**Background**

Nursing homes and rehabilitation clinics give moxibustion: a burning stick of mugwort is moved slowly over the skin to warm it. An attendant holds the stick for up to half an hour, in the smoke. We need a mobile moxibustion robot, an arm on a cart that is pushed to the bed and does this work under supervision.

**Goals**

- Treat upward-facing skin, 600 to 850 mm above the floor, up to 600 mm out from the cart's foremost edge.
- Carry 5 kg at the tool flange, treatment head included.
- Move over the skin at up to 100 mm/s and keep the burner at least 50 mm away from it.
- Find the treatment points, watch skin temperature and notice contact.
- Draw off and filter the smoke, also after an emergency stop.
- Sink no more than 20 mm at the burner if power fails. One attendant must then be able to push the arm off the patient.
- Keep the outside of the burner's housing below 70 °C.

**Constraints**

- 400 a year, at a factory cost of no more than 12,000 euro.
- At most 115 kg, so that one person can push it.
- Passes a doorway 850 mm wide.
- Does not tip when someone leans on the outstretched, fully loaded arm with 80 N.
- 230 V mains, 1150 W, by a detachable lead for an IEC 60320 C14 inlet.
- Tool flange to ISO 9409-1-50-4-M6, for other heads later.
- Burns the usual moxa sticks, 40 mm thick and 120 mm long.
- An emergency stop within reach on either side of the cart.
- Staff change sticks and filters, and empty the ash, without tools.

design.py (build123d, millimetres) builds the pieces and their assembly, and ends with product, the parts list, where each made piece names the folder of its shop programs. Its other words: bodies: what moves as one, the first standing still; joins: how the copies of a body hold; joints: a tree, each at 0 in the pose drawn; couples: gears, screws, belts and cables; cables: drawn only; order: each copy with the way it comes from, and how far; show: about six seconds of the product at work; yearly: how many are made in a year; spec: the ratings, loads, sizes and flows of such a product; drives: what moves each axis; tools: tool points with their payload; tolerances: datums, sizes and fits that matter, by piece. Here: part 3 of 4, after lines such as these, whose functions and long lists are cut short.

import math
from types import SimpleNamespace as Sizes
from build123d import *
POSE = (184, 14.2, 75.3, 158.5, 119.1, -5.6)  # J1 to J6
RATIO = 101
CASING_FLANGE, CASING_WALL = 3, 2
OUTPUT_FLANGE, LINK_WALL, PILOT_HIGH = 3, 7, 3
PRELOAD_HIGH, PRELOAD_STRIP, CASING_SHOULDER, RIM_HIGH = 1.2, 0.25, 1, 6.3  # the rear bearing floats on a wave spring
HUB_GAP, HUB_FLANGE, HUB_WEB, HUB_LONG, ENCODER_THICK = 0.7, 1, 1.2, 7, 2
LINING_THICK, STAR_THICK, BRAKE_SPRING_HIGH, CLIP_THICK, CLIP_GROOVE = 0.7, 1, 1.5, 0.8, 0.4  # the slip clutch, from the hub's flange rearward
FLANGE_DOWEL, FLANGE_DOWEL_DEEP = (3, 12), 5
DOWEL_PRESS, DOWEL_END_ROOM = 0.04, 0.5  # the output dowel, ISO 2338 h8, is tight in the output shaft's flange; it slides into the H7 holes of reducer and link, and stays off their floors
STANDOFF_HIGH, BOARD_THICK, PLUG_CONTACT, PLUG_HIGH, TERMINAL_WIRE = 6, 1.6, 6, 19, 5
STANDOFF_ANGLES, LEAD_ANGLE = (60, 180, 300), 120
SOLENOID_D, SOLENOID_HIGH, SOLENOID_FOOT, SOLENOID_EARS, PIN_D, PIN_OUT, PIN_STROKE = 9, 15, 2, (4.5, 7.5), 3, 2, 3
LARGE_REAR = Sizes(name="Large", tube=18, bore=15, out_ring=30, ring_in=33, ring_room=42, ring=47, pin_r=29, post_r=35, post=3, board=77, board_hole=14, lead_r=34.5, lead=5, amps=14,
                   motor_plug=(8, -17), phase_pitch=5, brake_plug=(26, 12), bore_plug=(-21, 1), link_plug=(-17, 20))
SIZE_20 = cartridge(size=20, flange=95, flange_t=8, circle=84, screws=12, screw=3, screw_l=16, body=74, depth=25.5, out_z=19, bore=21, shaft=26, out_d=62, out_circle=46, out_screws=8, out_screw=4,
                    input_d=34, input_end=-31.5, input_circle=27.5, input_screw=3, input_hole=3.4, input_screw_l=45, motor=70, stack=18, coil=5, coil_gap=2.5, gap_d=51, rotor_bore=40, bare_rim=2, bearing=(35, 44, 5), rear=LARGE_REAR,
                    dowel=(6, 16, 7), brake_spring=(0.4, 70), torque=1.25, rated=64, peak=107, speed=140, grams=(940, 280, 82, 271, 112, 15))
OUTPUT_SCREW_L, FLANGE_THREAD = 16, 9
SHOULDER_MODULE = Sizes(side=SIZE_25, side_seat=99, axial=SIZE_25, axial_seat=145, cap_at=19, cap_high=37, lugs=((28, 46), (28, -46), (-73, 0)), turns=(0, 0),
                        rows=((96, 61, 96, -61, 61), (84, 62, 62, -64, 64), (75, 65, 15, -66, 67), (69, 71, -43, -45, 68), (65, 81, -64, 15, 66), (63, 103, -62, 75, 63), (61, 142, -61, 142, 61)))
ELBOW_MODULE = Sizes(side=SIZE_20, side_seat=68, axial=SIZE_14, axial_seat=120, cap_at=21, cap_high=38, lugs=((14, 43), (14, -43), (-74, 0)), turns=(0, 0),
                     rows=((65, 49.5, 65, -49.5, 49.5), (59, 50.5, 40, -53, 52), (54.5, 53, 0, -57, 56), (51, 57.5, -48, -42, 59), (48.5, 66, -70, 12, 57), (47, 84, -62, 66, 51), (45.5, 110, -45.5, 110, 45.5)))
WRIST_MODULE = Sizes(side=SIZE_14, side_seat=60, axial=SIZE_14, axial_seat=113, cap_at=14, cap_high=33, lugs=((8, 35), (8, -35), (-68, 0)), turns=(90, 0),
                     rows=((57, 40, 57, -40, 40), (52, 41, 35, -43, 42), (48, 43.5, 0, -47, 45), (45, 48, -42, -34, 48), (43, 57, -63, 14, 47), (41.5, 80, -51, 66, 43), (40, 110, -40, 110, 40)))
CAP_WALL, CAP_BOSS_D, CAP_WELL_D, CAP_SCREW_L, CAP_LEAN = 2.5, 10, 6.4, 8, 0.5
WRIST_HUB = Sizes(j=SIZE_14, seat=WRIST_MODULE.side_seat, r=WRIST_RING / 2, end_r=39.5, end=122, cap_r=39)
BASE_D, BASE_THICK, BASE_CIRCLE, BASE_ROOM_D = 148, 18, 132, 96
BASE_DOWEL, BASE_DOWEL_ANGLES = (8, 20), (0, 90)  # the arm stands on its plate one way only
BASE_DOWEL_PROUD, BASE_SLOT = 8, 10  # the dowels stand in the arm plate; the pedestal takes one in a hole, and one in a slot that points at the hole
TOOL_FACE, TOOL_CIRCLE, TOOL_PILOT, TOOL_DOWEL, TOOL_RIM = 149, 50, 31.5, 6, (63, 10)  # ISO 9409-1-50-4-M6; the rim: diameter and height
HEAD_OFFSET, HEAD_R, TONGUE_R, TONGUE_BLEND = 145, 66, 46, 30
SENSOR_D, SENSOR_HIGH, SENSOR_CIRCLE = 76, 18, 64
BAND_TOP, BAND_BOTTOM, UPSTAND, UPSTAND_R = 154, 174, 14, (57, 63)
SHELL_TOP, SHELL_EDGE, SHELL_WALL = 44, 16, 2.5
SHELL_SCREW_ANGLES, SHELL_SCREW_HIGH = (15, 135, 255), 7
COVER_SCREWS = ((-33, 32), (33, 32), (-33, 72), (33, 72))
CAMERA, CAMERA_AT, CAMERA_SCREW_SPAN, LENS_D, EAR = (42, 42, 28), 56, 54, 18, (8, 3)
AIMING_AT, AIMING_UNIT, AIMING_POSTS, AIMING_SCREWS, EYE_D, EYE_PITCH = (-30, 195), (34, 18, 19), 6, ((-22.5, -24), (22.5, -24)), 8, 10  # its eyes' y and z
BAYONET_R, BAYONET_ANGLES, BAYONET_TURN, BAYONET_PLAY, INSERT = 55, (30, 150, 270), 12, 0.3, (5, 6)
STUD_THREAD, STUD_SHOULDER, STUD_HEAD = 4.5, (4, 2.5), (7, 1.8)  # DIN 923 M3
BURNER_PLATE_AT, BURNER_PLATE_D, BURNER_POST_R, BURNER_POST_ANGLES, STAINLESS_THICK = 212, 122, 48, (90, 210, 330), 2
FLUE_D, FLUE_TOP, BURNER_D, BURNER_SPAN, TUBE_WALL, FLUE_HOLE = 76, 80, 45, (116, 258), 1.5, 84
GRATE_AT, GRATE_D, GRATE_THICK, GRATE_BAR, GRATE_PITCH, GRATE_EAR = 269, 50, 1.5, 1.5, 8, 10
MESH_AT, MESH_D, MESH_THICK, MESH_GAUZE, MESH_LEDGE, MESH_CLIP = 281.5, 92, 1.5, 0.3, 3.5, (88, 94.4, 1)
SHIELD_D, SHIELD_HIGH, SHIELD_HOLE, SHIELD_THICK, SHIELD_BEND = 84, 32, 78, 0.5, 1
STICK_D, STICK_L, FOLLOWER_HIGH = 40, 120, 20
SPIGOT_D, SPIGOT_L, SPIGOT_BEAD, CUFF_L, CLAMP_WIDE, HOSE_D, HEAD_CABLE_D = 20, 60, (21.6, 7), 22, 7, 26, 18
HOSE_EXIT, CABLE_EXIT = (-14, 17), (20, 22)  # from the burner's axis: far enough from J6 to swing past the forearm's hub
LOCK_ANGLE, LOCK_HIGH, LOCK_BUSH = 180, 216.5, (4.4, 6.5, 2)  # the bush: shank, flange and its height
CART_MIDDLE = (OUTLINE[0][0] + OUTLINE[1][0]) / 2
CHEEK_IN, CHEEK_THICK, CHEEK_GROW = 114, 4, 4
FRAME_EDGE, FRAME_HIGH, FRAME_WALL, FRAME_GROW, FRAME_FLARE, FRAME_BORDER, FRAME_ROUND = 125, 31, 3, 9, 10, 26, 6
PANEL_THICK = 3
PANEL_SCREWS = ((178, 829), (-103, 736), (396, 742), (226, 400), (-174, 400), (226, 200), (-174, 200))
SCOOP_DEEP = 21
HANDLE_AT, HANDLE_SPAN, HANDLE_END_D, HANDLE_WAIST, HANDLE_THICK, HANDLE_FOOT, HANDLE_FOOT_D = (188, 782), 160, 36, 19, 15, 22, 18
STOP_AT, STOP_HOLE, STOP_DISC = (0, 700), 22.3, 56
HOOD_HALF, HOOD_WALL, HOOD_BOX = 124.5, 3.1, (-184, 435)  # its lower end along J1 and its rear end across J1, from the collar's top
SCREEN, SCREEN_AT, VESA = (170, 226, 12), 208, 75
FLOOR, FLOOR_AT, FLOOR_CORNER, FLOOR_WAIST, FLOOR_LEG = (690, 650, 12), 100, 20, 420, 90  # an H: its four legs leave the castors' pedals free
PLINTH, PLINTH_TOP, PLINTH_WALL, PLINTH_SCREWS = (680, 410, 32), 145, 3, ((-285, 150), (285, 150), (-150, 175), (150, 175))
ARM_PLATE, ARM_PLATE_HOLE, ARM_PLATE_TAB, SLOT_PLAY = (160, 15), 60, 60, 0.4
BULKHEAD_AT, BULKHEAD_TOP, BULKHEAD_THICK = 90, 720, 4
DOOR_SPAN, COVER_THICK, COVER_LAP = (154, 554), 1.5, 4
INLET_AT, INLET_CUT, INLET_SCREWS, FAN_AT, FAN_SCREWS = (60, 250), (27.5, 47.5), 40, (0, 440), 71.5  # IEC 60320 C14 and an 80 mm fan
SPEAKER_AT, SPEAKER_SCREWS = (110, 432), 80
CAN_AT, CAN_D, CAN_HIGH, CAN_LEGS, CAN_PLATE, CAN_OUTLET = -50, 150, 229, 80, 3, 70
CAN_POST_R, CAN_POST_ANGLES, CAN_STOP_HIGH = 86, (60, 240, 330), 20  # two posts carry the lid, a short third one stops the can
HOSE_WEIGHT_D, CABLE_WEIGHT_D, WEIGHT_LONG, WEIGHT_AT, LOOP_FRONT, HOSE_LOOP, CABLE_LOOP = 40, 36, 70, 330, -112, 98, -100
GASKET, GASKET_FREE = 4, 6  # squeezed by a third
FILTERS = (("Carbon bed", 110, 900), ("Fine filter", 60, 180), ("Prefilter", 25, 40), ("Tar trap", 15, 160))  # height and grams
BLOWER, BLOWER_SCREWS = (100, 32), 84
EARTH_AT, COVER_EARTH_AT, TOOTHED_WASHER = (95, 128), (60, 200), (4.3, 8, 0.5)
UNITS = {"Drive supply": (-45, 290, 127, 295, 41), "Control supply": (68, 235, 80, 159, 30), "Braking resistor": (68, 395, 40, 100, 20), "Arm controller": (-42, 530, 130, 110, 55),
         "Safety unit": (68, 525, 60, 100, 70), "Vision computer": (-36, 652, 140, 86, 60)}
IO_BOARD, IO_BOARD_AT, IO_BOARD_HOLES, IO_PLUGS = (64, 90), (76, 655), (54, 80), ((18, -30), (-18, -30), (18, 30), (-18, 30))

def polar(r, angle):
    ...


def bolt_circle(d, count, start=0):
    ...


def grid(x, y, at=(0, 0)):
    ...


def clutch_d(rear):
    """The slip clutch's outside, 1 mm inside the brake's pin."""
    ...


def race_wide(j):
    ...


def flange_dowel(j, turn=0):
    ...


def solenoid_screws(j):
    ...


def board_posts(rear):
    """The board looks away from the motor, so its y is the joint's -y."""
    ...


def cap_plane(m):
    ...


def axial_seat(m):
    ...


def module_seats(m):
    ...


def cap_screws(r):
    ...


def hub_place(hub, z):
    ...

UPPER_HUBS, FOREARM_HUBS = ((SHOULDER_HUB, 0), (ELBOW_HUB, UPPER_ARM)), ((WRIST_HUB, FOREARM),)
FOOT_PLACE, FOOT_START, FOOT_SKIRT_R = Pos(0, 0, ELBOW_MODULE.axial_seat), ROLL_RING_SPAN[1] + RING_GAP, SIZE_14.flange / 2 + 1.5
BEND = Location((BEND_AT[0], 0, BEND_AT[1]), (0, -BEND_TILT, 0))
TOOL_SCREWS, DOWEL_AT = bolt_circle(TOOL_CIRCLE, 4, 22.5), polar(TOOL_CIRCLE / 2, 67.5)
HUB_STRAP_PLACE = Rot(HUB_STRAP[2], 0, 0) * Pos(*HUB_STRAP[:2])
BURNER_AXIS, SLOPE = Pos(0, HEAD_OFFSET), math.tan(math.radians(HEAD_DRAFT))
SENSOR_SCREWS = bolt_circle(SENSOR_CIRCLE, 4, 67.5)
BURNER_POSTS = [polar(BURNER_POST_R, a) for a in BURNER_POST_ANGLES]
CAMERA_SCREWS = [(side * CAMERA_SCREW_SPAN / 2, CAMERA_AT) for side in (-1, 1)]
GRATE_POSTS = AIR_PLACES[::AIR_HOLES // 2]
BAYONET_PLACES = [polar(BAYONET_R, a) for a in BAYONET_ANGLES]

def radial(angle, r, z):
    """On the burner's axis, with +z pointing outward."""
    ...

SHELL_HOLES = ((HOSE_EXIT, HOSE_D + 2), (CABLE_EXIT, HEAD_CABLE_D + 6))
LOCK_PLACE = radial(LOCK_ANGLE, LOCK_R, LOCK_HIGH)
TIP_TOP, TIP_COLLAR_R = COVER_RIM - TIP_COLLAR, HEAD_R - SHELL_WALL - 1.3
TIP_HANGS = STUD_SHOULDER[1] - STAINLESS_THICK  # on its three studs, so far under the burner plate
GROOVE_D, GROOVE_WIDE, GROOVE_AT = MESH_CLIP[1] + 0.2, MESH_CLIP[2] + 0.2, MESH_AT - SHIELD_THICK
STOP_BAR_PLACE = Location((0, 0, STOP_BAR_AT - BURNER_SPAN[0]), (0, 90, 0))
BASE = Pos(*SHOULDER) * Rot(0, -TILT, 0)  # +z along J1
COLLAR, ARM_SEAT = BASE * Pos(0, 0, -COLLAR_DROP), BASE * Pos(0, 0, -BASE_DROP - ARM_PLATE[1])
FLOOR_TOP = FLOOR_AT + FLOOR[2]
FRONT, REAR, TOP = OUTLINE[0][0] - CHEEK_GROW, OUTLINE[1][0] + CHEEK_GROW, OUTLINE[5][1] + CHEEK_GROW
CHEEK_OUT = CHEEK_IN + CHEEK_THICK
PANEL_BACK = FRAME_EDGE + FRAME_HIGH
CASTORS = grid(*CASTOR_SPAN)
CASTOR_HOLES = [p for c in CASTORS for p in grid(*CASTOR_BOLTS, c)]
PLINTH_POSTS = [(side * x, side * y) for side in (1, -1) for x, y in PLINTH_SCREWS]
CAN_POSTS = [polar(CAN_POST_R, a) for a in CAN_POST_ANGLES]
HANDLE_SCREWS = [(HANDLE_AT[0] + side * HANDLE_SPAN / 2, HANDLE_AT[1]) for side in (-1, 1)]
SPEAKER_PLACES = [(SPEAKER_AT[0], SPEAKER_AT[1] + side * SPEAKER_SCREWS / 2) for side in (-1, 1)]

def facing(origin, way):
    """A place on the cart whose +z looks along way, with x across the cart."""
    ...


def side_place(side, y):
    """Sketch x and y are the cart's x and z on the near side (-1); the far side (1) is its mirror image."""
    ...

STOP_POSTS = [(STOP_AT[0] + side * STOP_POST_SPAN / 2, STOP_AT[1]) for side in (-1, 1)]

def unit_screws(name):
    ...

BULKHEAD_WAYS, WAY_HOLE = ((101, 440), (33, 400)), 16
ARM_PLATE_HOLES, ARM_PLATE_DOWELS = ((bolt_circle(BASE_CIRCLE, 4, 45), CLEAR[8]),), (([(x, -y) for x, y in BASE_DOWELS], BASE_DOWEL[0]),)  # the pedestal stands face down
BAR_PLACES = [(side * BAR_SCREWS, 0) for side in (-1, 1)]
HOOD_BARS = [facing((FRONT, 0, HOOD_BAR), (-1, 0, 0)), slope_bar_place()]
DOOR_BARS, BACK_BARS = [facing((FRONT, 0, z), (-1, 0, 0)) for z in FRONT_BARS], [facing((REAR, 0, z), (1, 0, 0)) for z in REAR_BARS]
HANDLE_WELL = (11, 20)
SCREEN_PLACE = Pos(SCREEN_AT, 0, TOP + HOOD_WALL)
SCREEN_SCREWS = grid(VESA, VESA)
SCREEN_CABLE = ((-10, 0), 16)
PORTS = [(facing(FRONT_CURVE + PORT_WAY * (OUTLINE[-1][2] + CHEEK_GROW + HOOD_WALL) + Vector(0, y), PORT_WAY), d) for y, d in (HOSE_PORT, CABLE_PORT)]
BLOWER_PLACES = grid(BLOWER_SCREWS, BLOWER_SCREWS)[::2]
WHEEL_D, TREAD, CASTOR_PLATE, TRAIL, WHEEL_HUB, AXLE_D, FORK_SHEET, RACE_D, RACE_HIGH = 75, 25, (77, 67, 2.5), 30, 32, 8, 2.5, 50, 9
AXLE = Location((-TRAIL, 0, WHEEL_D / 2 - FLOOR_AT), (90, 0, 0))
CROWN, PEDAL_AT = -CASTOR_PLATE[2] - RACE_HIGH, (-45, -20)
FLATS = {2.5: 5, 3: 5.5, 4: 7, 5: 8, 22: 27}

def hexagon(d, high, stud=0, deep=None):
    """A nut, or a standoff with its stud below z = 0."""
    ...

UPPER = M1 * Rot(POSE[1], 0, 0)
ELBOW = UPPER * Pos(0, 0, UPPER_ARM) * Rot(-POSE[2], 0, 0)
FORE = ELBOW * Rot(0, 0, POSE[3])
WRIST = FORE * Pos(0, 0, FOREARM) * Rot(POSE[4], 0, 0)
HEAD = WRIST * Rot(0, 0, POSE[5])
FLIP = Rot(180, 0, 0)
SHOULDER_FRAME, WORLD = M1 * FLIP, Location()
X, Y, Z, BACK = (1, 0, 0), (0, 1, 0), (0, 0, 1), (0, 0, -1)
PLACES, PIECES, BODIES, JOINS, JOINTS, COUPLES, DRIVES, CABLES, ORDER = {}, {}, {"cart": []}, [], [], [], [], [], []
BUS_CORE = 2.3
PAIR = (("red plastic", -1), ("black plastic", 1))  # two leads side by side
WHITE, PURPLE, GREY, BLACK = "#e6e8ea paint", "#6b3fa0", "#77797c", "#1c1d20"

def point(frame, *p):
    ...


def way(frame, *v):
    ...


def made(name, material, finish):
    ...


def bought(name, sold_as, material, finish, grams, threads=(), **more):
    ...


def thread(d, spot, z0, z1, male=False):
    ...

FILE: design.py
def put(name, body, *places):
    first = len(PLACES.setdefault(name, []))
    PLACES[name] += places
    names = [f"{name}-{first + k + 1}" for k in range(len(places))]
    BODIES.setdefault(body, []).extend(names)
    return names


def bring(steps, names, frame=WORLD, side=(0, 0, 1), travel=60):
    steps.append({"put": names, "from": way(frame, *side), "travel": travel} if steps else {"put": names})
    return names[0]


def fit(steps, name, body, *places, side=(0, 0, 1), travel=60):
    """Places copies and brings them in along their own z, or from the given side."""
    return bring(steps, put(name, body, *places), places[0], side, travel)


def group(name, steps):
    ORDER.append({"group": name, "steps": steps})
    return ["@" + name]


def detour(steps, *moves):
    """The last step's way out, where it is not straight."""
    steps[-1] = {"put": steps[-1]["put"], "path": [list(move) for move in moves if any(move)]}


def fasten(steps, body, frame, spots, d, length, standard="ISO4762"):
    """In the arm, the head and the castors every screw is set with thread locker."""
    name = f"{'Cap' if standard == 'ISO4762' else 'Button'} screw M{d}x{length}"
    PIECES[name] = {"bought": f"{standard} M{d}x{length}"}
    return fit(steps, name, body, *[frame * Pos(*p) for p in spots], travel=length + 2)


def dowel(steps, body, size, holder, *places, side=(0, 0, 1)):
    name = "Dowel {}x{}".format(*size[:2])
    PIECES[name] = {"bought": "ISO2338 {}x{}".format(*size[:2])}
    pins = put(name, body, *places)
    bring(steps, pins, places[0], side, size[1] + 2)
    JOINS.extend([pin, holder, "press"] for pin in pins)


def thumb_screws(steps, body, frame, spots, d, length, finish="stainless steel"):
    name = bought(f"Thumb screw M{d}x{length}", f"knurled thumb screw DIN 464 M{d} x {length}, {finish}", finish, finish, round(0.115 * d ** 3, 1), [thread(d, (0, 0), 0, -length, True)])
    fit(steps, name, body, *[frame * Pos(*p) for p in spots], travel=length + 2)


def stand_off(steps, body, frame, spots, d, high, stud):
    deep = min(high - 1, 3 * d)
    name = bought(f"Standoff M{d}x{high}", f"brass spacer bolt M{d}, {high} high with a stud of {stud}, hexagon {FLATS[d]}", "brass", "brass", round(FLATS[d] ** 2 * high * 0.0068, 1),
                  [thread(d, (0, 0), 0, -stud, True), thread(d, (0, 0), high, high - deep)])
    fit(steps, name, body, *[frame * Pos(*p) for p in spots], travel=stud + 2)


def standoff(d, high, stud):
    return hexagon(d, high, stud, min(high - 1, 3 * d))


def earth_point(steps, place):
    """On a spot that is masked from the paint."""
    fit(steps, bought("Earth tag", "ring cable lug, M4, tinned copper", "copper", "tin", 0.45), "cart", place, travel=20)
    fit(steps, bought("Toothed washer", "toothed lock washer DIN 6797 A 4.3", "spring steel", "zinc steel", 0.14), "cart", place * Pos(0, 0, 1), travel=20)
    return place * Pos(0, 0, TOOTHED_WASHER[2] + 1)


def mirror_y(spots):
    return [(x, -y) for x, y in spots]


def cable(d, finish, *stops):
    """A stop is a body, a frame, a point in it and the way the cable runs there."""
    CABLES.append({"d": d, "finish": finish, "through": [[body, point(frame, *p), way(frame, *v)] for body, frame, p, v in stops]})


def bus(*stops, trunk=False):
    """Cores of 1.3 mm2 and the CAN pair, loosely twisted; as far as J3 each pole has two. Their crimped contacts go through the hollow shafts before the plugs are clipped on."""
    cores = ("red plastic", "black plastic") * (2 if trunk else 1) + ("grey plastic",)
    for colour, spread in zip(cores, bolt_circle(BUS_CORE * (1.75 if trunk else 1.2), len(cores))):
        cable(BUS_CORE, colour, *((body, frame, Plane(p, z_dir=v).from_local_coords(spread), v) for body, frame, p, v in stops))


def on(body, frame, *stops):
    return [(body, frame, p, v) for p, v in stops]


def turned_round(stops):
    return [(body, frame, p, tuple(-c for c in v)) for body, frame, p, v in stops[::-1]]


# ---- Joint cartridges
def build_cartridge(axis, j, at, fixed, out, turned_to):
    """at: the seat on the fixed body; turned_to: the same place on the body that the output carries."""
    steps, spin, pin, slip, rear, s = [], f"{axis} rotor", f"{axis} brake pin", f"{axis} brake star", j.rear, j.size
    gear = f"strain wave reducer, high-torque hollow unit, size {s}, ratio {RATIO}, {j.rated} N m average, {j.peak} peak, with crossed roller output bearing"
    motor = f"frameless servo motor kit 48 V, {j.torque} N m, stator {j.motor}, stack {j.stack}, rotor bore {j.rotor_bore}"
    balls = "thin section ball bearing {} x {} x {}".format(*j.bearing)
    brake = "pin brake solenoid 12 V 1.5 W, spring-applied, stroke 3"
    casing = fit(steps, made(f"Motor casing {s}", "aluminium 6061-T6", "aluminium"), fixed, at)
    coils = fit(steps, bought(f"Stator {s}", motor, "laminated silicon steel and copper", "copper", j.grams[3]), fixed, at, travel=80)
    preload = bought(f"Preload spring {s}", f"wave spring for a bearing of {j.bearing[1]}, free 1.8, 30 N at {PRELOAD_HIGH}", "spring steel", "blackened steel", round(j.bearing[1] * race_wide(j) * 0.0052, 2), flexible=True)
    fit(steps, preload, fixed, at * Pos(0, 0, j.spring_seat), travel=90)  # the reducer's own bearings locate the shaft; this one's outer ring slides in its seat
    races = put(bought(f"Rotor bearing {s} outer", balls, "bearing steel", "bright steel", j.grams[5] * 0.55), fixed, at) + put(bought(f"Rotor bearing {s} inner", balls, "bearing steel", "bright steel", j.grams[5] * 0.45), spin, at)
    bring(steps, races, at, travel=85)
    aside = []
    shaft = fit(aside, made(f"Rotor shaft {s}", "steel C45", "bright steel"), spin, at)
    magnets = fit(aside, bought(f"Rotor {s}", motor, "steel ring with neodymium magnets", "nickel", j.grams[4]), spin, at, side=BACK, travel=50)
    bring(steps, group(f"{axis} rotor and shaft", aside), at, travel=85)
    unit = (put(bought(f"Reducer {s} housing", gear, "alloy steel", "grey steel", j.grams[0]), fixed, at)
            + put(bought(f"Reducer {s} output", gear, "bearing steel", "bright steel", j.grams[1], [thread(j.out_screw, p, j.out_z, j.out_z - 8) for p in bolt_circle(j.out_circle, j.out_screws)]), out, turned_to)
            + put(bought(f"Reducer {s} wave generator", gear, "alloy steel", "bright steel", j.grams[2], [thread(j.input_screw, p, j.input_end, -j.depth - 0.4) for p in bolt_circle(j.input_circle, 6)]), spin, at))
    bring(steps, unit, at, travel=45)
    aside, clutch, grams = [], f"{rear.ring} x {clutch_d(rear)}", rear.ring * 0.075  # of a steel ring of that size, 1 mm thick
    spring = SIZE_20 if axis == "J1" else j  # J1 holds little, and has to give way when the arm is pushed aside
    hub = fit(aside, made(f"Brake hub {s}", "steel C45", "bright steel"), spin, at)
    lining = fit(aside, bought(f"{rear.name} brake lining", f"dry friction washer {clutch} x {LINING_THICK}", "phenolic laminate", "#5a4632", round(grams * 0.13, 2)), spin, at * Pos(0, 0, j.shaft_rear - LINING_THICK), side=BACK, travel=10)
    star = fit(aside, made(f"{rear.name} brake star", "spring steel", "blackened steel"), slip, at * Pos(0, 0, j.star_rear), side=BACK, travel=10)
    fit(aside, bought(f"Brake spring {spring.size}", f"wave spring {clutch}, strip {spring.brake_spring[0]}, free 2.2, {spring.brake_spring[1]} N at {BRAKE_SPRING_HIGH}", "spring steel", "blackened steel", round(grams * 0.8 * spring.brake_spring[0], 2), flexible=True),
        spin, at * Pos(0, 0, j.clip_front), side=BACK, travel=10)
    clip = fit(aside, bought(f"{rear.name} brake clip", f"flat wire snap ring for shaft {rear.ring}, {CLIP_THICK} thick", "spring steel", "blackened steel", round(grams * 0.9, 2), flexible=True), spin, at * Pos(0, 0, j.clip_front - CLIP_THICK), side=BACK, travel=10)
    bring(steps, group(f"{axis} slip clutch", aside), at, BACK, 15)
    fasten(steps, spin, at * Pos(0, 0, j.shaft_rear - HUB_WEB) * FLIP, bolt_circle(j.input_circle, 6), j.input_screw, j.input_screw_l)
    fast = fit(steps, bought(f"{rear.name} motor encoder ring", f"magnetic encoder ring {rear.ring}, ten pole pairs, with a centring lip", "steel with bonded ferrite", "black", rear.ring / 4), spin, at * Pos(0, 0, j.hub_rear), side=BACK, travel=15)
    aside = []  # the flange lies on an anvil, whose blind hole stops the dowel
    hollow = fit(aside, made(f"Output shaft {s}", "aluminium 6061-T6", "aluminium"), out, turned_to)
    dowel(aside, out, j.dowel, hollow, turned_to * Pos(*polar(*j.dowel_at), j.out_z - j.dowel[2] + DOWEL_END_ROOM))
    bring(steps, group(f"{axis} output shaft and dowel", aside), turned_to, travel=120)
    slow = fit(steps, bought(f"{rear.name} output encoder ring", f"magnetic encoder ring {rear.out_ring}, one pole pair, sine magnetised through its face, absolute", "steel with bonded ferrite", "black", rear.out_ring / 6), out, at * Pos(0, 0, j.encoder_face), side=BACK, travel=15)
    back = at * Pos(0, 0, j.rim) * FLIP
    solenoid = back * Pos(rear.pin_r, 0)
    bring(steps, put(bought("Brake solenoid", brake, "steel and copper", "zinc steel", 8), fixed, solenoid) + put(bought("Brake pin", brake, "hardened steel", "bright steel", 1.3), pin, solenoid), solenoid, travel=15)
    fasten(steps, fixed, back * Pos(0, 0, SOLENOID_FOOT), solenoid_screws(j), 2.5, 6)
    stand_off(steps, fixed, back, board_posts(rear), rear.post, STANDOFF_HIGH, 4)
    board = back * Pos(0, 0, STANDOFF_HIGH)
    fit(steps, made(f"{rear.name} drive board", "FR4", "green"), fixed, board, travel=20)
    fasten(steps, fixed, board * Pos(0, 0, BOARD_THICK), board_posts(rear), rear.post, 6)
    JOINS.extend([[coils, casing, "glue"], [races[1], shaft, "press"], [magnets, shaft, "glue"], [lining, hub, "glue"], [clip, hub, "snap"], [fast, hub, "glue"], [slow, hollow, "glue"]])
    JOINTS.append({"name": spin, "type": "hinge", "on": fixed, "moves": spin, "at": point(at, 0, 0, j.stack_front), "axis": way(at, 0, 0, 1)})
    JOINTS.append({"name": f"{axis} slip", "type": "hinge", "on": spin, "moves": slip, "at": point(at, 0, 0, j.star_rear + STAR_THICK / 2), "axis": way(at, 0, 0, 1), "holds_by": [lining, star]})
    JOINTS.append({"name": f"{axis} brake", "type": "slide", "on": fixed, "moves": pin, "at": point(solenoid, 0, 0, 2), "axis": way(at, 0, 0, 1), "range": [0, PIN_STROKE],
                   "holds_by": "load"})
    COUPLES.append({"follows": spin, "drive": axis, "ratio": RATIO, "between": [unit[2], unit[1]], "unit": True})
    DRIVES.append({"joint": axis, "by": [coils, magnets], "rated": j.rated, "peak": j.peak, "speed": j.speed, "brake": True})
    lead, (x, y) = polar(rear.lead_r, -LEAD_ANGLE), rear.motor_plug
    for k, (colour, spread) in enumerate(zip(("blue", "yellow", "red"), bolt_circle(rear.lead * 0.45, 3))):  # W, V, U, into the side of a screw terminal
        cable(rear.lead * 0.38, f"{colour} plastic", *on(fixed, board * Pos(*spread), ((*lead, j.rim - j.wall_front - STANDOFF_HIGH - 1), Z), ((*lead, 1), Z)),
              *on(fixed, board, *(((x - off, y + rear.phase_pitch * (1 - k), TERMINAL_WIRE), X) for off in (8, 4))))
    for colour, across in PAIR:
        cable(1, colour, *on(fixed, board * Pos(across, 0), ((rear.pin_r, SOLENOID_D / 2, SOLENOID_HIGH - STANDOFF_HIGH - 1), (0, 1, 0.5)), ((*rear.brake_plug, 9), (0, 0.5, -1))))
    bore = on(fixed, board, ((*rear.bore_plug, PLUG_CONTACT), Z), ((rear.bore_plug[0] + 4, rear.bore_plug[1], PLUG_HIGH), X), ((0, 0, -1), BACK)) + on(out, at, ((0, 0, j.encoder_face + 15), Z), ((0, 0, j.link_face + PILOT_HIGH), Z))
    return Sizes(j=j, at=at, turned_to=turned_to, out=out, casing=casing, gear=unit[0], built=group(f"{axis} cartridge", steps), bore=bore, link_plug=board * Pos(*rear.link_plug))


def screw_link(steps, joint):
    j = joint.j
    fasten(steps, joint.out, joint.turned_to * Pos(0, 0, j.link_face + LINK_WALL), bolt_circle(j.out_circle, j.out_screws), j.out_screw, OUTPUT_SCREW_L)

def close_cap(steps, name, body, place, screws):
    fit(steps, made(name, "PC-ABS", PURPLE + " plastic"), body, place)
    fasten(steps, body, place * Pos(0, 0, CAP_WALL), screws, 3, CAP_SCREW_L)


def build_module(name, m, frame, joints):
    """joints: axis, body on its output, that body's seat, and ring, for the side joint and then the axial one."""
    steps, body, out = [], name.lower(), []
    housing = fit(steps, made(f"{name} housing", "aluminium A356", WHITE), body, frame)
    for (j, seat), turn, (axis, driven, turned_to, ring) in zip(module_seats(m), m.turns, joints):
        joint = build_cartridge(axis, j, frame * seat * Rot(0, 0, turn), body, driven, turned_to)
        dowel(steps, body, FLANGE_DOWEL, housing, joint.at * Pos(*flange_dowel(j), -CASING_FLANGE - FLANGE_DOWEL_DEEP))
        bring(steps, joint.built, joint.at, travel=110)
        fasten(steps, body, joint.at * Pos(0, 0, j.flange_t), bolt_circle(j.circle, j.screws), j.screw, j.screw_l)
        JOINS.append([fit(steps, made(f"{ring} ring", "aluminium 6061-T6", "chrome"), body, joint.at, travel=45), joint.casing, "press"])
        JOINS.append([fit(steps, bought(f"V-ring {j.body}", f"V-ring seal for shaft {j.body}, NBR", "rubber NBR", "black rubber", round(j.body / 14)), body, joint.at, travel=20), joint.gear, "press"])
        out.append(joint)
    feet, tops = ([(joint.link_plug * Pos(0, 0, z)).position for joint in out] for z in (PLUG_CONTACT, PLUG_HIGH))
    bus(*on(body, WORLD, (feet[0], tops[0] - feet[0]), ((tops[0] + tops[1]) / 2, tops[1] - tops[0]), (feet[1], feet[1] - tops[1])), trunk=m.axial.rear is LARGE_REAR)
    close_cap(steps, f"{name} oval cap", body, frame * cap_plane(m).location, m.lugs)
    return steps, *out


shoulder_steps, J2, J1 = build_module("Shoulder", SHOULDER_MODULE, SHOULDER_FRAME, (("J2", "upper arm", UPPER * hub_place(*UPPER_HUBS[0]), "Shoulder"), ("J1", "cart", BASE * FLIP * axial_seat(SHOULDER_MODULE), "Shoulder")))
fit(shoulder_steps, made("Pedestal", "aluminium 6061-T6", "aluminium"), "cart", J1.turned_to)
screw_link(shoulder_steps, J1)
elbow_steps, J3, J4 = build_module("Elbow", ELBOW_MODULE, ELBOW, (("J3", "upper arm", UPPER * hub_place(*UPPER_HUBS[1]), "Elbow"), ("J4", "forearm", FORE * FOOT_PLACE, "Roll")))
wrist_steps, J5, J6 = build_module("Wrist", WRIST_MODULE, WRIST, (("J5", "forearm", FORE * hub_place(*FOREARM_HUBS[0]), "Wrist"), ("J6", "head", HEAD * axial_seat(WRIST_MODULE), "Wrist")))
shoulder_module, elbow_module, wrist_module = group("shoulder module", shoulder_steps), group("elbow module", elbow_steps), group("wrist module", wrist_steps)

# ---- Frame: fillet welds, coated as one
STEEL, PLATE_FRAME, BULKHEAD = ("mild steel S235", "dark grey paint"), Pos(CART_MIDDLE, 0, FLOOR_AT), facing((BULKHEAD_AT, 0, 0), (1, 0, 0))
steps = []
floor = fit(steps, made("Floor plate", *STEEL), "cart", PLATE_FRAME)
cheeks = [fit(steps, made("Cheek", *STEEL), "cart", side_place(-1, CHEEK_IN), side=Y)]
arm_plate = fit(steps, made("Arm plate", *STEEL), "cart", ARM_SEAT, side=Y, travel=20)
cheeks.append(fit(steps, "Cheek", "cart", side_place(-1, -CHEEK_OUT), side=BACK, travel=20))
between = [fit(steps, made("Bulkhead", *STEEL), "cart", BULKHEAD, side=Y, travel=760), arm_plate]
between += [fit(steps, made("Cross bar", *STEEL), "cart", place, travel=30) for place in DOOR_BARS + BACK_BARS + HOOD_BARS]
JOINS += [[part, floor, "weld"] for part in (*cheeks, between[0])] + [[part, cheek, "weld"] for part in between for cheek in cheeks]
PIECES["Clinch nut"] = {"bought": "CLINCH M6"}
for side, cheek in zip((-1, 1), cheeks):
    JOINS += [[fit(steps, "Clinch nut", "cart", side_place(side, CHEEK_IN) * Pos(-side * x, z) * FLIP, travel=10), cheek, "press"] for x, z in HANDLE_SCREWS]
dowel(steps, "cart", BASE_DOWEL, arm_plate, *[ARM_SEAT * Pos(*p, ARM_PLATE[1] + BASE_DOWEL_PROUD - BASE_DOWEL[1]) for p in ARM_PLATE_DOWELS[0][0]])
main = []
bring(main, group("frame", steps))
CASTOR = "swivel castor with total-lock pedal, wheel 75 x 25 PU, plate 77 x 67, 75 kg"  # the pedal locks wheel and swivel; it is drawn fast to the fork
for k, spot in enumerate(CASTORS):
    at, fork, wheel = PLATE_FRAME * Pos(*spot), f"castor {k + 1} fork", f"castor {k + 1} wheel"
    trailing = at * Rot(0, 0, 180)
    bring(main, put(bought("Castor plate", CASTOR, "zinc steel", "zinc steel", 153), "cart", at) + put(bought("Castor fork", CASTOR, "zinc steel", "zinc steel", 271), fork, trailing)
          + put(bought("Castor wheel", CASTOR, "polyurethane on nylon", "grey", 87), wheel, trailing * AXLE), side=BACK, travel=20)
    JOINTS += [{"name": f"swivel {k + 1}", "type": "hinge", "on": "cart", "moves": fork, "at": point(at, 0, 0, CROWN), "axis": [0, 0, 1]},
               {"name": f"wheel {k + 1}", "type": "hinge", "on": fork, "moves": wheel, "at": point(trailing * AXLE, 0, 0, 0), "axis": [0, 1, 0]}]
fasten(main, "cart", PLATE_FRAME * Pos(0, 0, -CASTOR_PLATE[2]) * FLIP, CASTOR_HOLES, 8, 12, "ISO7380")

# ---- Hood, screen and the arm's first module
steps = []
hood = fit(steps, made("Hood", "ABS", BLACK + " plastic"), "cart", COLLAR)
fit(steps, bought("Touch screen", "10 inch touch monitor, 24 V 8 W, VESA 75", "aluminium and glass", "black", 620, [thread(4, p, 0, 8) for p in SCREEN_SCREWS]), "cart", SCREEN_PLACE)
fasten(steps, "cart", SCREEN_PLACE * Pos(0, 0, -HOOD_WALL) * FLIP, SCREEN_SCREWS, 4, 10, "ISO7380")
for (place, hole), name, bore in zip(PORTS, ("Hose grommet", "Cable grommet"), (HOSE_D + 8, HEAD_CABLE_D + 3)):
    JOINS.append([fit(steps, bought(name, f"open rubber grommet for hole {hole}, with a flared PTFE liner of bore {bore}", "rubber EPDM", "black rubber", hole / 5), "cart", place, travel=15), hood, "snap"])
bring(main, group("hood", steps), BASE, travel=330)
for bar in HOOD_BARS:
    fasten(main, "cart", bar * Pos(0, 0, HOOD_WALL), BAR_PLACES, 4, 8, "ISO7380")
bring(main, shoulder_module, BASE, travel=170)
fasten(main, "cart", ARM_SEAT * FLIP, bolt_circle(BASE_CIRCLE, 4, 45), 8, 25)
detour(main, [50 * c for c in way(BASE, *BACK)], (0, 0, -160), (-400, 0, 0))

# ---- Electrics
SOLD_AS = {  # with finish and grams; then how far it is drawn off the bulkhead and lifted, to pass between the cross bars
    "Safety unit": ("two-channel safety contactor unit with brake chopper, delayed opening and 20 A slow fuse, 48 V, coils 24 V", "yellow plastic", 420, 12, -70),
    "Arm controller": ("real-time arm controller, 24 V 15 W, CAN and Ethernet", "black", 750, 12, -70),
    "Vision computer": ("fanless vision computer, 24 V 40 W", "dark grey", 900, 0, 0),
    "Braking resistor": ("aluminium-clad braking resistor 5 ohm 100 W with thermal cut-out", "aluminium", 190, 0, 0),
    "Control supply": ("enclosed power supply 230 V to 24 V 150 W, 6.5 A", "zinc steel", 480, 40, 50),
    "Drive supply": ("enclosed power supply 230 V to 48 V 1000 W, 21 A, with fan", "zinc steel", 1950, 85, 65)}
UNIT_FACE = BULKHEAD * Pos(0, 0, BULKHEAD_THICK)
for name, (sold_as, finish, grams, out, lift) in SOLD_AS.items():
    fit(main, bought(name, sold_as, "metal case with electronics", finish, grams), "cart", UNIT_FACE * Pos(*UNITS[name][:2]))
    detour(main, (out, 0, 0), (0, 0, lift), (340, 0, 0))
    fasten(main, "cart", UNIT_FACE * Pos(0, 0, 2), unit_screws(name), 4, 6)
stand_off(main, "cart", UNIT_FACE, grid(*IO_BOARD_HOLES, IO_BOARD_AT), 3, 6, 4)
IO_PLACE = UNIT_FACE * Pos(*IO_BOARD_AT, 6)
fit(main, made("IO board", "FR4", "green"), "cart", IO_PLACE, travel=340)
fasten(main, "cart", IO_PLACE * Pos(0, 0, BOARD_THICK), grid(*IO_BOARD_HOLES), 3, 6)
fasten(main, "cart", earth_point(main, UNIT_FACE * Pos(*EARTH_AT)), [(0, 0)], 4, 6)
for spot in BULKHEAD_WAYS:
    JOINS.append([fit(main, bought("Bulkhead grommet", f"open rubber grommet for hole {WAY_HOLE}, bore 10", "rubber EPDM", "black rubber", 1.5), "cart", UNIT_FACE * Pos(*spot), travel=15), between[0], "snap"])

# ---- Smoke filter: in at the lid, down through the stages, out by the blower. With the door off and two thumb screws out, the lid lifts on its hose and the can slides out.
STAINLESS = ("stainless steel 304", "stainless steel")
CAN_SEAT = Pos(CAN_AT, 0, FLOOR_TOP + CAN_LEGS)
CAN = CAN_SEAT * Pos(0, 0, CAN_PLATE + GASKET)
CAN_LID, CAN_POST_HIGH = CAN * Pos(0, 0, CAN_PLATE + CAN_HIGH + GASKET), CAN_PLATE + CAN_HIGH + 2 * GASKET
CAN_GASKET = bought("Can gasket", f"self-adhesive silicone foam gasket {CAN_D - 10} x {CAN_D + 6} x {GASKET_FREE}", "foam", "red rubber", 8)
OUT_OF_DOOR = (-280, 0, 0)


def clamp_hose(steps, body, spigot, foot):
    """foot: the spigot's own place."""
    cuff = fit(steps, bought("Hose cuff", f"moulded end cuff of the silicone smoke hose, for a spigot of {SPIGOT_D}", "silicone", "#b9bbbe rubber", 6), body, foot * Pos(0, 0, SPIGOT_L - CUFF_L), travel=30)
    clamp = fit(steps, bought("Hose clamp", f"stepless ear clamp for a hose of {HOSE_D}, stainless", "stainless steel", "stainless steel", 4, flexible=True), body, foot * Pos(0, 0, SPIGOT_L - SPIGOT_BEAD[1] - CLAMP_WIDE - 1), travel=30)
    JOINS.extend([[cuff, spigot, "press"], [clamp, cuff, "clamp"]])


stand_off(main, "cart", Pos(CAN_AT, 0, FLOOR_TOP), CAN_POSTS, 5, CAN_LEGS, 8)
detour(main, (0, 0, 100), OUT_OF_DOOR)
steps = []
seat = fit(steps, made("Blower plate", *STAINLESS), "cart", CAN_SEAT)
fit(steps, bought("Blower", "high-pressure radial blower 24 V 39 W, 1200 Pa, with tacho lead", "PBT-GF30", "black plastic", 260), "cart", CAN_SEAT * FLIP * Rot(0, 0, 90))
fasten(steps, "cart", CAN_SEAT * FLIP * Pos(0, 0, BLOWER[1]), mirror_y(BLOWER_PLACES), 3, 35)
gasket = fit(steps, CAN_GASKET, "cart", CAN_SEAT * Pos(0, 0, CAN_PLATE))
JOINS.append([gasket, seat, "glue"])
main.append({"put": group("blower", steps), "path": [[0, 0, 46], list(OUT_OF_DOOR)]})
for spots, high in ((CAN_POSTS[2:], CAN_STOP_HIGH), (CAN_POSTS[:2], CAN_POST_HIGH)):
    stand_off(main, "cart", CAN_SEAT * Pos(0, 0, CAN_PLATE), spots, 5, high, 12)
    detour(main, (0, 0, 25), OUT_OF_DOOR)
steps = []
level, below = CAN_PLATE, fit(steps, made("Filter floor", *STAINLESS), "cart", CAN)
JOINS += [[below, fit(steps, made("Filter can", *STAINLESS), "cart", CAN * Pos(0, 0, CAN_PLATE)), "weld"], [below, gasket, "rests"]]  # and the lid presses it there
for name, high, grams in FILTERS:
    stage = fit(steps, bought(name, f"{name.lower()} cartridge {CAN_D - 4} x {high}, with a lip seal round its rim", "filter media in a frame", "grey", grams), "cart", CAN * Pos(0, 0, level), travel=CAN_HIGH)
    JOINS.append([stage, below, "rests"])
    level, below = level + high, stage
main.append({"put": group("filter", steps), "path": [[0, 0, 3], [-20, 12, 0], list(OUT_OF_DOOR)]})
steps = []
lid = fit(steps, made("Filter lid", *STAINLESS), "cart", CAN_LID)
spigot = fit(steps, made("Hose spigot", *STAINLESS), "cart", CAN_LID)
clamp_hose(steps, "cart", spigot, CAN_LID)
JOINS += [[spigot, lid, "weld"], [fit(steps, CAN_GASKET, "cart", CAN_LID * Pos(0, 0, -GASKET_FREE), side=BACK), lid, "glue"]]
main.append({"put": group("filter lid", steps), "path": [[0, 0, 8], list(OUT_OF_DOOR)]})
thumb_screws(main, "cart", CAN_LID * Pos(0, 0, CAN_PLATE), CAN_POSTS[:2], 5, 12)
detour(main, (0, 0, 16), OUT_OF_DOOR)
for name, across, bore, y in (("Hose weight", HOSE_WEIGHT_D, HOSE_D, HOSE_LOOP), ("Cable weight", CABLE_WEIGHT_D, HEAD_CABLE_D, CABLE_LOOP)):
    fit(main, bought(name, f"two-shell clamp-on hose weight {bore} x {across} x {WEIGHT_LONG}", "zinc", "zinc", round((across ** 2 - bore ** 2) * WEIGHT_LONG * 0.0052, -1)), name.lower(), Pos(LOOP_FRONT, y, WEIGHT_AT), side=(0, y, 0))
    JOINTS.append({"name": f"{name} swing", "type": "hinge", "on": "cart", "moves": name.lower(), "at": [LOOP_FRONT, y, WEIGHT_AT + WEIGHT_LONG], "axis": [0, 1, 0], "slack": True})  # it hangs on its loop, and rises with it too

# ---- Covers
SHEET = ("steel DC01", BLACK + " paint")
DOOR = Plane((FRONT, 0, 0), x_dir=(0, -1, 0), z_dir=(-1, 0, 0)).location
fit(main, made("Front door", *SHEET), "cart", DOOR)
steps, REAR_FACE = [], facing((REAR, 0, 0), (1, 0, 0))
fit(steps, made("Rear cover", *SHEET), "cart", WORLD)
fit(steps, bought("Cooling fan", "axial fan 80 x 80 x 25, 24 V 2 W, with M4 inserts", "PBT-GF30", "black plastic", 85, [thread(4, p, 0, 10) for p in grid(FAN_SCREWS, FAN_SCREWS)]), "cart", REAR_FACE * Pos(*FAN_AT) * FLIP)
fasten(steps, "cart", REAR_FACE * Pos(0, 0, COVER_THICK), grid(FAN_SCREWS, FAN_SCREWS, FAN_AT), 4, 10, "ISO7380")
INLET, INLET_EARS = REAR_FACE * Pos(*INLET_AT, COVER_THICK), [(-INLET_SCREWS / 2, 0), (INLET_SCREWS / 2, 0)]
fit(steps, bought("Mains inlet", "IEC 60320 C14 inlet with two-pole switch, fuse and filter, 250 V 10 A", "PA6", "black plastic", 60), "cart", INLET)
fasten(steps, "cart", INLET * Pos(0, 0, 3), INLET_EARS, 3, 8, "ISO7380")
PIECES["Nut M3"], PIECES["Nut M4"] = {"bought": "ISO4032 M3"}, {"bought": "ISO4032 M4"}
fasten(steps, "cart", REAR_FACE * Pos(0, 0, COVER_THICK), [COVER_EARTH_AT], 4, 8, "ISO7380")
COVER_EARTH = earth_point(steps, REAR_FACE * Pos(*COVER_EARTH_AT) * FLIP)
fit(steps, "Nut M4", "cart", COVER_EARTH, travel=20)
fit(steps, "Nut M3", "cart", *[INLET * Pos(*p, -COVER_THICK) * FLIP for p in INLET_EARS], travel=30)
bring(main, group("rear cover", steps), side=(1, 0, 0), travel=220)
for bar in BACK_BARS:
    fasten(main, "cart", bar * Pos(0, 0, COVER_THICK), BAR_PLACES, 4, 8, "ISO7380")
for bar in DOOR_BARS:
    thumb_screws(main, "cart", bar * Pos(0, 0, COVER_THICK), BAR_PLACES, 4, 8, "blackened steel")
stand_off(main, "cart", PLATE_FRAME * Pos(0, 0, FLOOR[2]), PLINTH_POSTS, 4, PLINTH_TOP - PLINTH_WALL - FLOOR_TOP, 6)
for turn in (0, 180):
    at = Pos(CART_MIDDLE, 0, PLINTH_TOP - PLINTH[2]) * Rot(0, 0, turn)
    fit(main, made("Plinth cover", "ABS", GREY + " plastic"), "cart", at, side=(0, 1, 0), travel=300)
    fasten(main, "cart", at * Pos(0, 0, PLINTH[2]), PLINTH_SCREWS, 4, 10, "ISO7380")
SPEAKER = side_place(-1, CHEEK_OUT) * Pos(*SPEAKER_AT)
fit(main, bought("Speaker", "boxed loudspeaker 66, 8 ohm 3 W", "steel and paper", "black", 110), "cart", SPEAKER)
fasten(main, "cart", side_place(-1, CHEEK_OUT + 2), SPEAKER_PLACES, 4, 6)
STOP = "emergency stop button 22 mm, low 32 mm head on a yellow disc, twist release, 2 NC"
for side, name in ((-1, "Near"), (1, "Far")):
    def seen(spots):
        return [(-side * x, z) for x, z in spots]
    stand_off(main, "cart", side_place(side, CHEEK_OUT), seen(PANEL_SCREWS), 4, 35, 6)
    stand_off(main, "cart", side_place(side, CHEEK_OUT), seen(STOP_POSTS), 4, PANEL_BACK - CHEEK_OUT, 6)
    fit(main, made(f"{name} side frame", "ABS", GREY + " plastic"), "cart", side_place(side, FRAME_EDGE))
    steps, back = [], side_place(side, PANEL_BACK)
    fit(steps, made(f"{name} side panel", "ABS", "#e6e8ea plastic"), "cart", back)
    stop = back * Pos(*seen([STOP_AT])[0], PANEL_THICK)
    bring(steps, put(bought("Stop button body", STOP, "PA6", "#d9b25a plastic", 45, [thread(22, (0, 0), -1, -16, True)]), "cart", stop) + put(bought("Stop button head", STOP, "PA6", "red plastic", 9), f"{name} stop button", stop), stop)
    JOINTS.append({"name": f"{name} stop", "type": "slide", "on": "cart", "moves": f"{name} stop button", "at": point(stop, 0, 0, -4), "axis": way(stop, *BACK), "range": [0, 4],
                   "holds_by": "hand"})
    fit(steps, bought("Stop button nut", "panel nut M22 x 1.5", "PA6", "black plastic", 4, [thread(22, (0, 0), 0, 6)]), "cart", stop * Pos(0, 0, -PANEL_THICK) * FLIP)
    bring(main, group(f"{name.lower()} panel", steps), back, travel=70)
    fasten(main, "cart", back * Pos(0, 0, PANEL_THICK), seen(PANEL_SCREWS), 4, 12, "ISO7380")
    fit(main, bought("Handle spacer", "aluminium spacer sleeve 6.4 x 16 x 20", "aluminium", "aluminium", 9), "cart", *[side_place(side, CHEEK_OUT) * Pos(*p) for p in seen(HANDLE_SCREWS)])  # through the panel, metal on metal
    grip = back * Pos(*seen([HANDLE_AT])[0], PANEL_THICK - SCOOP_DEEP + HANDLE_FOOT + HANDLE_THICK / 2)
    fit(main, made("Handle", "aluminium A356", PURPLE + " paint"), "cart", grip)
    fasten(main, "cart", grip * Pos(0, 0, HANDLE_THICK / 2 - HANDLE_WELL[1]), [(-HANDLE_SPAN / 2, 0), (HANDLE_SPAN / 2, 0)], 6, 45)

# ---- The arm, from the shoulder out
upper_arm = bring(main, put(made("Upper arm", "aluminium A356", WHITE), "upper arm", UPPER), J2.at, travel=40)
screw_link(main, J2)
bring(main, elbow_module, J3.at, BACK, 40)
screw_link(main, J3)
bring(main, put(made("Forearm", "aluminium A356", WHITE), "forearm", FORE), J4.at, travel=40)
screw_link(main, J4)
bring(main, wrist_module, J5.at, BACK, 40)
screw_link(main, J5)
for name, body, frame, hub, z in (("Shoulder", "upper arm", UPPER, *UPPER_HUBS[0]), ("Elbow", "upper arm", UPPER, *UPPER_HUBS[1]), ("Forearm", "forearm", FORE, *FOREARM_HUBS[0])):
    close_cap(main, f"{name} round cap", body, frame * hub_place(hub, z) * Pos(0, 0, hub.end - hub.seat), cap_screws(hub.cap_r))
close_cap(main, "Forearm round cap", "forearm", FORE * BEND, cap_screws(WRIST_HUB.cap_r))
detour(main, [14 * c for c in way(FORE * BEND, 0, 0, 1)], [200 * c for c in way(FORE, -1, 0, 0)])
steps = []
flange = fit(steps, made("Tool flange", "aluminium 6061-T6", "aluminium"), "head", J6.turned_to)
PIECES["Dowel"] = {"bought": "ISO2338 6x12"}
JOINS.append([fit(steps, "Dowel", "head", HEAD * Pos(*DOWEL_AT, TOOL_FACE - 7), travel=15), flange, "press"])
bring(main, group("tool flange and dowel", steps), J6.turned_to)
screw_link(main, J6)
FROM_BELOW = [130 * c for c in way(HEAD, *Z)], (0, -250, 0)
detour(main, *FROM_BELOW)

# ---- Head
fit(main, bought("Force sensor", "six-component force and torque sensor 200 N, 10 N m, 48 V, CAN, ISO 9409-1-50-4-M6", "aluminium", "aluminium", 230, [thread(4, p, SENSOR_HIGH, SENSOR_HIGH - 9) for p in SENSOR_SCREWS]), "head", HEAD * Pos(0, 0, TOOL_FACE))
fasten(main, "head", HEAD * Pos(0, 0, TOOL_FACE + 8), TOOL_SCREWS, 6, 16)
detour(main, *FROM_BELOW)
UNDER, BURNER = HEAD * Pos(0, 0, BAND_BOTTOM), HEAD * BURNER_AXIS
steps = []
plate = fit(steps, made("Burner plate", *STAINLESS), "head", BURNER * Pos(0, 0, BURNER_PLATE_AT))
guide = fit(steps, made("Burner tube", *STAINLESS), "head", BURNER * Pos(0, 0, BURNER_SPAN[0]), travel=130)
JOINS += [[guide, plate, "weld"], [fit(steps, made("Stop bar", *STAINLESS), "head", BURNER * Pos(0, 0, BURNER_SPAN[0]) * STOP_BAR_PLACE), guide, "weld"]]
flue = fit(steps, made("Flue", *STAINLESS), "head", BURNER * Pos(0, 0, FLUE_TOP), side=BACK, travel=130)
lid = fit(steps, made("Flue lid", *STAINLESS), "head", BURNER * Pos(0, 0, FLUE_TOP) * FLIP)
HEAD_SPIGOT = BURNER * Pos(*HOSE_EXIT, FLUE_TOP) * FLIP
spigot = fit(steps, "Hose spigot", "head", HEAD_SPIGOT)
JOINS += [[flue, plate, "weld"], [lid, flue, "weld"], [spigot, lid, "weld"]]
stand_off(steps, "head", BURNER * Pos(0, 0, BURNER_PLATE_AT + STAINLESS_THICK), GRATE_POSTS, 3, GRATE_AT - BURNER_PLATE_AT - STAINLESS_THICK, 6)
burner, steps = group("burner", steps), []
fit(steps, made("Head bracket", "aluminium 6061-T6", "#8b8d90 anodised aluminium"), "head", HEAD)
stand_off(steps, "head", UNDER * BURNER_AXIS, BURNER_POSTS, 4, BURNER_PLATE_AT - BAND_BOTTOM, 6)
bring(steps, burner, HEAD, travel=240)
fasten(steps, "head", BURNER * Pos(0, 0, BURNER_PLATE_AT + STAINLESS_THICK), BURNER_POSTS, 4, 10, "ISO7380")
shell = fit(steps, made("Head shell", "PC-ABS V0", "#e6e8ea plastic"), "head", BURNER * Pos(0, 0, BAND_TOP) * FLIP, travel=170)
grip = bought("Head grommet", f"strain relief grommet for hole {SHELL_HOLES[1][1]}, cable {HEAD_CABLE_D}", "rubber EPDM", "black rubber", 4)
JOINS.append([fit(steps, grip, "head", BURNER * Pos(*CABLE_EXIT, SHELL_TOP) * FLIP, travel=15), shell, "snap"])
clamp_hose(steps, "head", spigot, HEAD_SPIGOT)
for a in SHELL_SCREW_ANGLES:
    fasten(steps, "head", HEAD * radial(a, HEAD_R - 0.05, BAND_TOP - SHELL_SCREW_HIGH), [(0, 0)], 3, 8, "ISO7380")
bring(main, group("head", steps), HEAD, travel=60)
fasten(main, "head", UNDER, SENSOR_SCREWS, 4, 12)
fit(main, bought("Camera", "3D depth camera, USB 3, 5 V 2 W", "aluminium and glass", "black", 60), "head", UNDER * Pos(0, CAMERA_AT))
fasten(main, "head", UNDER * Pos(0, 0, EAR[1]), CAMERA_SCREWS, 3, 8)
stand_off(main, "head", UNDER, AIMING_SCREWS, 3, AIMING_POSTS, 4)
fit(main, bought("Aiming unit", "sensor unit with aiming laser, infrared thermometer array and distance sensor, 5 V 1 W", "aluminium and glass", "black", 20), "head", UNDER * Pos(0, 0, AIMING_POSTS))
fasten(main, "head", UNDER * Pos(0, 0, AIMING_POSTS + EAR[1]), AIMING_SCREWS, 3, 6)
detour(main, *FROM_BELOW)
cover = fit(main, made("Lower cover", "PC-ABS V0", "#e6e8ea plastic"), "head", UNDER, travel=110)
JOINS.append([fit(main, bought("Lock bush", "knurled press-in threaded bush M3 with flange", "brass", "nickel", 0.7, [thread(3, (0, 0), LOCK_BUSH[2], -SHELL_WALL)]), "head", HEAD * LOCK_PLACE, travel=8), cover, "press"])
fasten(main, "head", UNDER * Pos(0, 0, CAP_WALL), COVER_SCREWS, 3, CAP_SCREW_L)
GRATE, TIP = BURNER * Pos(0, 0, GRATE_AT), BURNER * Pos(0, 0, TIP_HANGS)  # the tip is taken off mouth down, with its ash in it; the stick is loaded and lit mouth up
follower = fit(main, made("Follower", *STAINLESS), "head", GRATE * Pos(0, 0, -STICK_L - FOLLOWER_HIGH), travel=150)
stick = fit(main, bought("Moxa stick", f"moxa stick {STICK_D} x {STICK_L}", "pressed mugwort in paper", "#b9a77a", 55, prop=True), "head", GRATE * Pos(0, 0, -STICK_L), travel=130)
grate = fit(main, made("Grate", *STAINLESS), "head", GRATE)
thumb_screws(main, "head", GRATE * Pos(0, 0, GRATE_THICK), GRATE_POSTS, 3, 6)
steps = []
tip = fit(steps, made("Tip", "bakelite", BLACK + " plastic"), "head", TIP)
studs = [TIP * Pos(*p, TIP_TOP) * FLIP for p in BAYONET_PLACES]
inserts = put(bought("Tip insert", "knurled bond-in threaded insert M3, {} x {}".format(*INSERT), "brass", "brass", 0.7, [thread(3, (0, 0), 0, -INSERT[1])]), "head", *studs)
bring(steps, inserts, studs[0], travel=10)
fit(steps, bought("Bayonet stud", f"shoulder screw DIN 923 M3 x {STUD_SHOULDER[1]}, stainless", "stainless steel", "stainless steel", 1, [thread(3, (0, 0), 0, -STUD_THREAD, True)]), "head", *studs, travel=10)
fit(steps, bought("Ash mesh", f"stainless gauze disc {MESH_D} with a crimped rim, aperture {MESH_GAUZE}, half open", "stainless steel", "stainless steel", 14), "head", TIP * Pos(0, 0, MESH_AT), side=BACK, travel=80)
fit(steps, made("Heat shield", *STAINLESS), "head", TIP * Pos(0, 0, MESH_AT - SHIELD_HIGH), side=BACK, travel=80)
clip = fit(steps, bought("Mesh clip", f"flat wire snap ring for bore {MESH_D}, stainless", "stainless spring steel 301", "stainless steel", 7, flexible=True), "head", TIP * Pos(0, 0, GROOVE_AT - MESH_CLIP[2]), side=BACK, travel=80)
bring(main, group("tip", steps), HEAD, travel=70)
main[-1]["turn"] = {"at": point(TIP, 0, 0, TIP_TOP), "axis": way(TIP, *Z), "angle": BAYONET_TURN}
JOINS += [[insert, tip, "glue"] for insert in inserts] + [[clip, tip, "snap"], [stick, grate, "rests"], [follower, stick, "rests"]]
fit(main, bought("Tip lock", "knurled thumb screw M3 with shoulder and dog point, stainless", "stainless steel", "stainless steel", 3, [thread(3, (0, 0), LOCK_BUSH[2], -SHELL_WALL, True)]), "head", HEAD * LOCK_PLACE, travel=8)
for name, body, frame, carrier in (("Arm strap", "upper arm", UPPER, upper_arm), ("Elbow strap", "elbow", ELBOW, "Elbow housing-1"), ("Hub strap", "upper arm", UPPER * HUB_STRAP_PLACE, upper_arm)):
    band = put(bought(name, f"hook-and-loop hose strap, {name.lower()[:-6]} size", "webbing", GREY + " fabric", 8, flexible=True), body, frame)
    main.append({"put": band, "in_place": "wound"})
    JOINS.append([band[0], carrier, "glue" if name == "Hub strap" else "tie"])
ORDER += main

# ---- Axes: the controller's ranges, from the arm standing straight along J1 with its plane fore and aft.
# The controller also keeps the links clear of each other, of the cart and of the end of the hose's slack; the ranges leave that out
AXES = (("J1", "cart", "shoulder", J1, -1, 175, POSE[0] - 90), ("J2", "shoulder", "upper arm", J2, 1, 175, POSE[1]), ("J3", "upper arm", "elbow", J3, -1, 160, POSE[2]),
        ("J4", "elbow", "forearm", J4, 1, 175, POSE[3] - 180), ("J5", "forearm", "wrist", J5, -1, 175, -POSE[4]), ("J6", "wrist", "head", J6, 1, 175, POSE[5]))
JOINTS[:0] = [{"name": name, "type": "hinge", "on": fixed, "moves": moves, "at": point(joint.at, 0, 0, joint.j.flange_t), "axis": way(joint.at, 0, 0, sign), "range": [round(-limit - now, 1), round(limit - now, 1)]}
              for name, fixed, moves, joint, sign, limit, now in AXES]


# ---- Cables
def terminal(name, across):
    """The way out of a unit's terminal strip."""
    y, z, wide, high, deep = UNITS[name]
    return ("cart", WORLD, (BULKHEAD_AT + BULKHEAD_THICK + deep + 8, y + across, z + high / 2 - 10), X)


def io_plug(k, across=0):
    return ("cart", IO_PLACE * Pos(across, 0), (*IO_PLUGS[k], BOARD_THICK + 8), Z)


def link_up(d, finish, start, end, lane):
    """A loom from one terminal to another, along a lane behind the units."""
    a, b = (Vector(*point(frame, *p)) for _, frame, p, _ in (start, end))
    run = Vector(0, b.Y - a.Y, b.Z - a.Z)
    lead = run.normalized() * min(run.length / 2.5, 40)
    cable(d, finish, start, *on("cart", WORLD, *(((lane, p.Y, p.Z), tuple(run)) for p in (a + lead, b - lead))), *turned_round([end]))


for colour, across in (("brown plastic", -7), ("blue plastic", 7)):  # live and neutral, behind fuse and switch
    cable(3, colour, ("cart", INLET, (across, 14, -28), BACK), *on("cart", WORLD, ((190 + across, 20, 340), (0, -0.6, 0.8))), *turned_round([terminal("Drive supply", across - 30)]))
    cable(2.5, colour, ("cart", INLET, (across, 2, -28), BACK), *turned_round([terminal("Control supply", across - 8)]))
cable(3, "#7fb532 plastic", ("cart", INLET, (0, -14, -28), BACK), *on("cart", WORLD, ((165, 85, 175), (-0.6, 0.2, -0.7))), ("cart", UNIT_FACE, (EARTH_AT[0], EARTH_AT[1] + 4.5, 1), (0, -0.6, -0.8)))
for name, across, lane in (("Drive supply", -48, 176), ("Control supply", -26, 150)):
    link_up(3, "#7fb532 plastic", ("cart", UNIT_FACE, (EARTH_AT[0] - 4.5, EARTH_AT[1], 1), Z), terminal(name, across), lane)
cable(3, "#7fb532 plastic", ("cart", INLET, (4, -14, -28), BACK), ("cart", INLET, (2, -30, -42), (0, -1, 0)), ("cart", COVER_EARTH, (0, -4.5, -TOOTHED_WASHER[2]), (0, 0.3, -0.9)))
for colour, across in PAIR:  # 4 mm2
    link_up(4, colour, terminal("Drive supply", 40 + 3 * across), terminal("Safety unit", 3 * across - 15), 198)
link_up(5, "black rubber", terminal("Safety unit", 18), terminal("Braking resistor", 0), 204)
link_up(7, "black rubber", terminal("Safety unit", -6), terminal("Arm controller", 40), 215)
link_up(4, "grey plastic", terminal("Control supply", 14), terminal("Safety unit", 2), 212)
link_up(4, "grey plastic", terminal("Control supply", 20), terminal("Arm controller", 10), 208)
link_up(4, "grey plastic", terminal("Control supply", 26), terminal("Vision computer", 55), 220)
link_up(4, "grey plastic", terminal("Control supply", 31), io_plug(0), 217)
link_up(5, "blue plastic", terminal("Arm controller", -10), terminal("Vision computer", -10), 190)
link_up(4, "blue plastic", terminal("Arm controller", 25), io_plug(1), 186)

for colour, across in (("red plastic", -1.8), ("black plastic", 0), ("yellow plastic", 1.8)):  # the blower and its tacho
    cable(1.6, colour, io_plug(2, across), *on("cart", Pos(0, across), ((140, 106, 640), BACK), ((125, 105, 480), BACK), ((BULKHEAD_AT, *BULKHEAD_WAYS[0]), (-1, 0, 0)), ((81, 72, 405), (0, -0.5, -0.9)), ((70, 50, 215), (-0.3, -0.1, -0.9))),
          ("cart", CAN_SEAT, (BLOWER[0] / 2, 25 + across, -BLOWER[1] / 2), (-1, 0, 0)))
for colour, across in PAIR:  # fan and speaker
    lane = Pos(0, across)
    cable(1.6, colour, io_plug(3, across), *on("cart", lane, ((190, 34, 660), (0.4, 0, -0.9)), ((REAR - 12, 0, 560), BACK), ((REAR - 12, 0, FAN_AT[1] + 40), BACK)))
    cable(1.6, colour, terminal("Vision computer", across - 55), *on("cart", Pos(across, across), ((190, -122, 705), (0, -1, 0)), ((185, -138, 660), BACK)), ("cart", lane, (SPEAKER_AT[0] + 33, -130, SPEAKER_AT[1]), (-1, 0, 0)))
for side in (-1, 1):  # two opening contacts each
    cable(4, "yellow plastic", *on("cart", WORLD, ((STOP_AT[0], side * (PANEL_BACK + PANEL_THICK - 44), STOP_AT[1]), (0, -side, 0)), ((30, side * 96, 718), (0.8, 0, 0.6)), ((BULKHEAD_AT, side * 92, 738), X),
                                   ((205, 78 + side * 8, 680), BACK)), *turned_round([terminal("Safety unit", 10 + side * 3)]))
cable(5, "black rubber", terminal("Vision computer", 30), *on("cart", WORLD, ((SCREEN_AT + SCREEN_CABLE[0][0], 0, 740), Z), ((SCREEN_AT + SCREEN_CABLE[0][0], 0, TOP + HOOD_WALL), Z)))

# The arm bus, from board to board
bus(terminal("Arm controller", -52), *on("cart", WORLD, ((180, -85, 520), (0, 0.4, -0.9)), ((175, 5, 425), (-0.3, 0.6, -0.6)), ((140, *BULKHEAD_WAYS[1]), (-1, 0, 0)), ((BULKHEAD_AT, *BULKHEAD_WAYS[1]), (-1, 0, 0)), ((60, 22, 440), (-0.15, -0.25, 1)), ((25, -2, 530), (-0.35, 0, 0.9))),
    ("cart", ARM_SEAT, (0, 0, -25), Z), *turned_round(J1.bore), trunk=True)
bus(*J2.bore, *on("upper arm", UPPER, ((150, 0, 22), Z), ((146, 0, 65), Z), ((131, 0, 195), (-0.1, 0, 1)), ((115, 0, 325), (-0.1, 0, 1)), ((112, 0, 433), Z)), *turned_round(J3.bore), trunk=True)
bus(*J4.bore, *on("forearm", FORE, ((5, 0, 175), (0.4, 0, 1)), ((33, 0, 206), (0.7, 0, 0.7)), ((63, 0, 242), (0.5, 0, 0.85)), ((83, 0, 297), (0.2, 0, 1)), ((96, 0, 430), Z), ((104, 0, 475), Z)), *turned_round(J5.bore))
bus(*J6.bore, ("head", HEAD, (4, 0, TOOL_FACE + 8), (0.4, 0, 0.9)))

# Smoke hose and head cable, strapped to the arm, with a free loop over the wrist. As J1 turns they slide out through the hood's lined grommets from a loop in the cart, and a weight of 3 to 5 N on each draws it back.
def service_loop(y, weight):
    return [*on("cart", WORLD, ((62, y, 470), BACK), ((62, y, WEIGHT_AT), BACK), ((-25, y, 245), (-1, 0, 0))), *on(weight, Pos(LOOP_FRONT, y, WEIGHT_AT), ((0, 0, 0), Z), ((0, 0, WEIGHT_LONG), Z)), ("cart", WORLD, (LOOP_FRONT, y, 500), Z)]
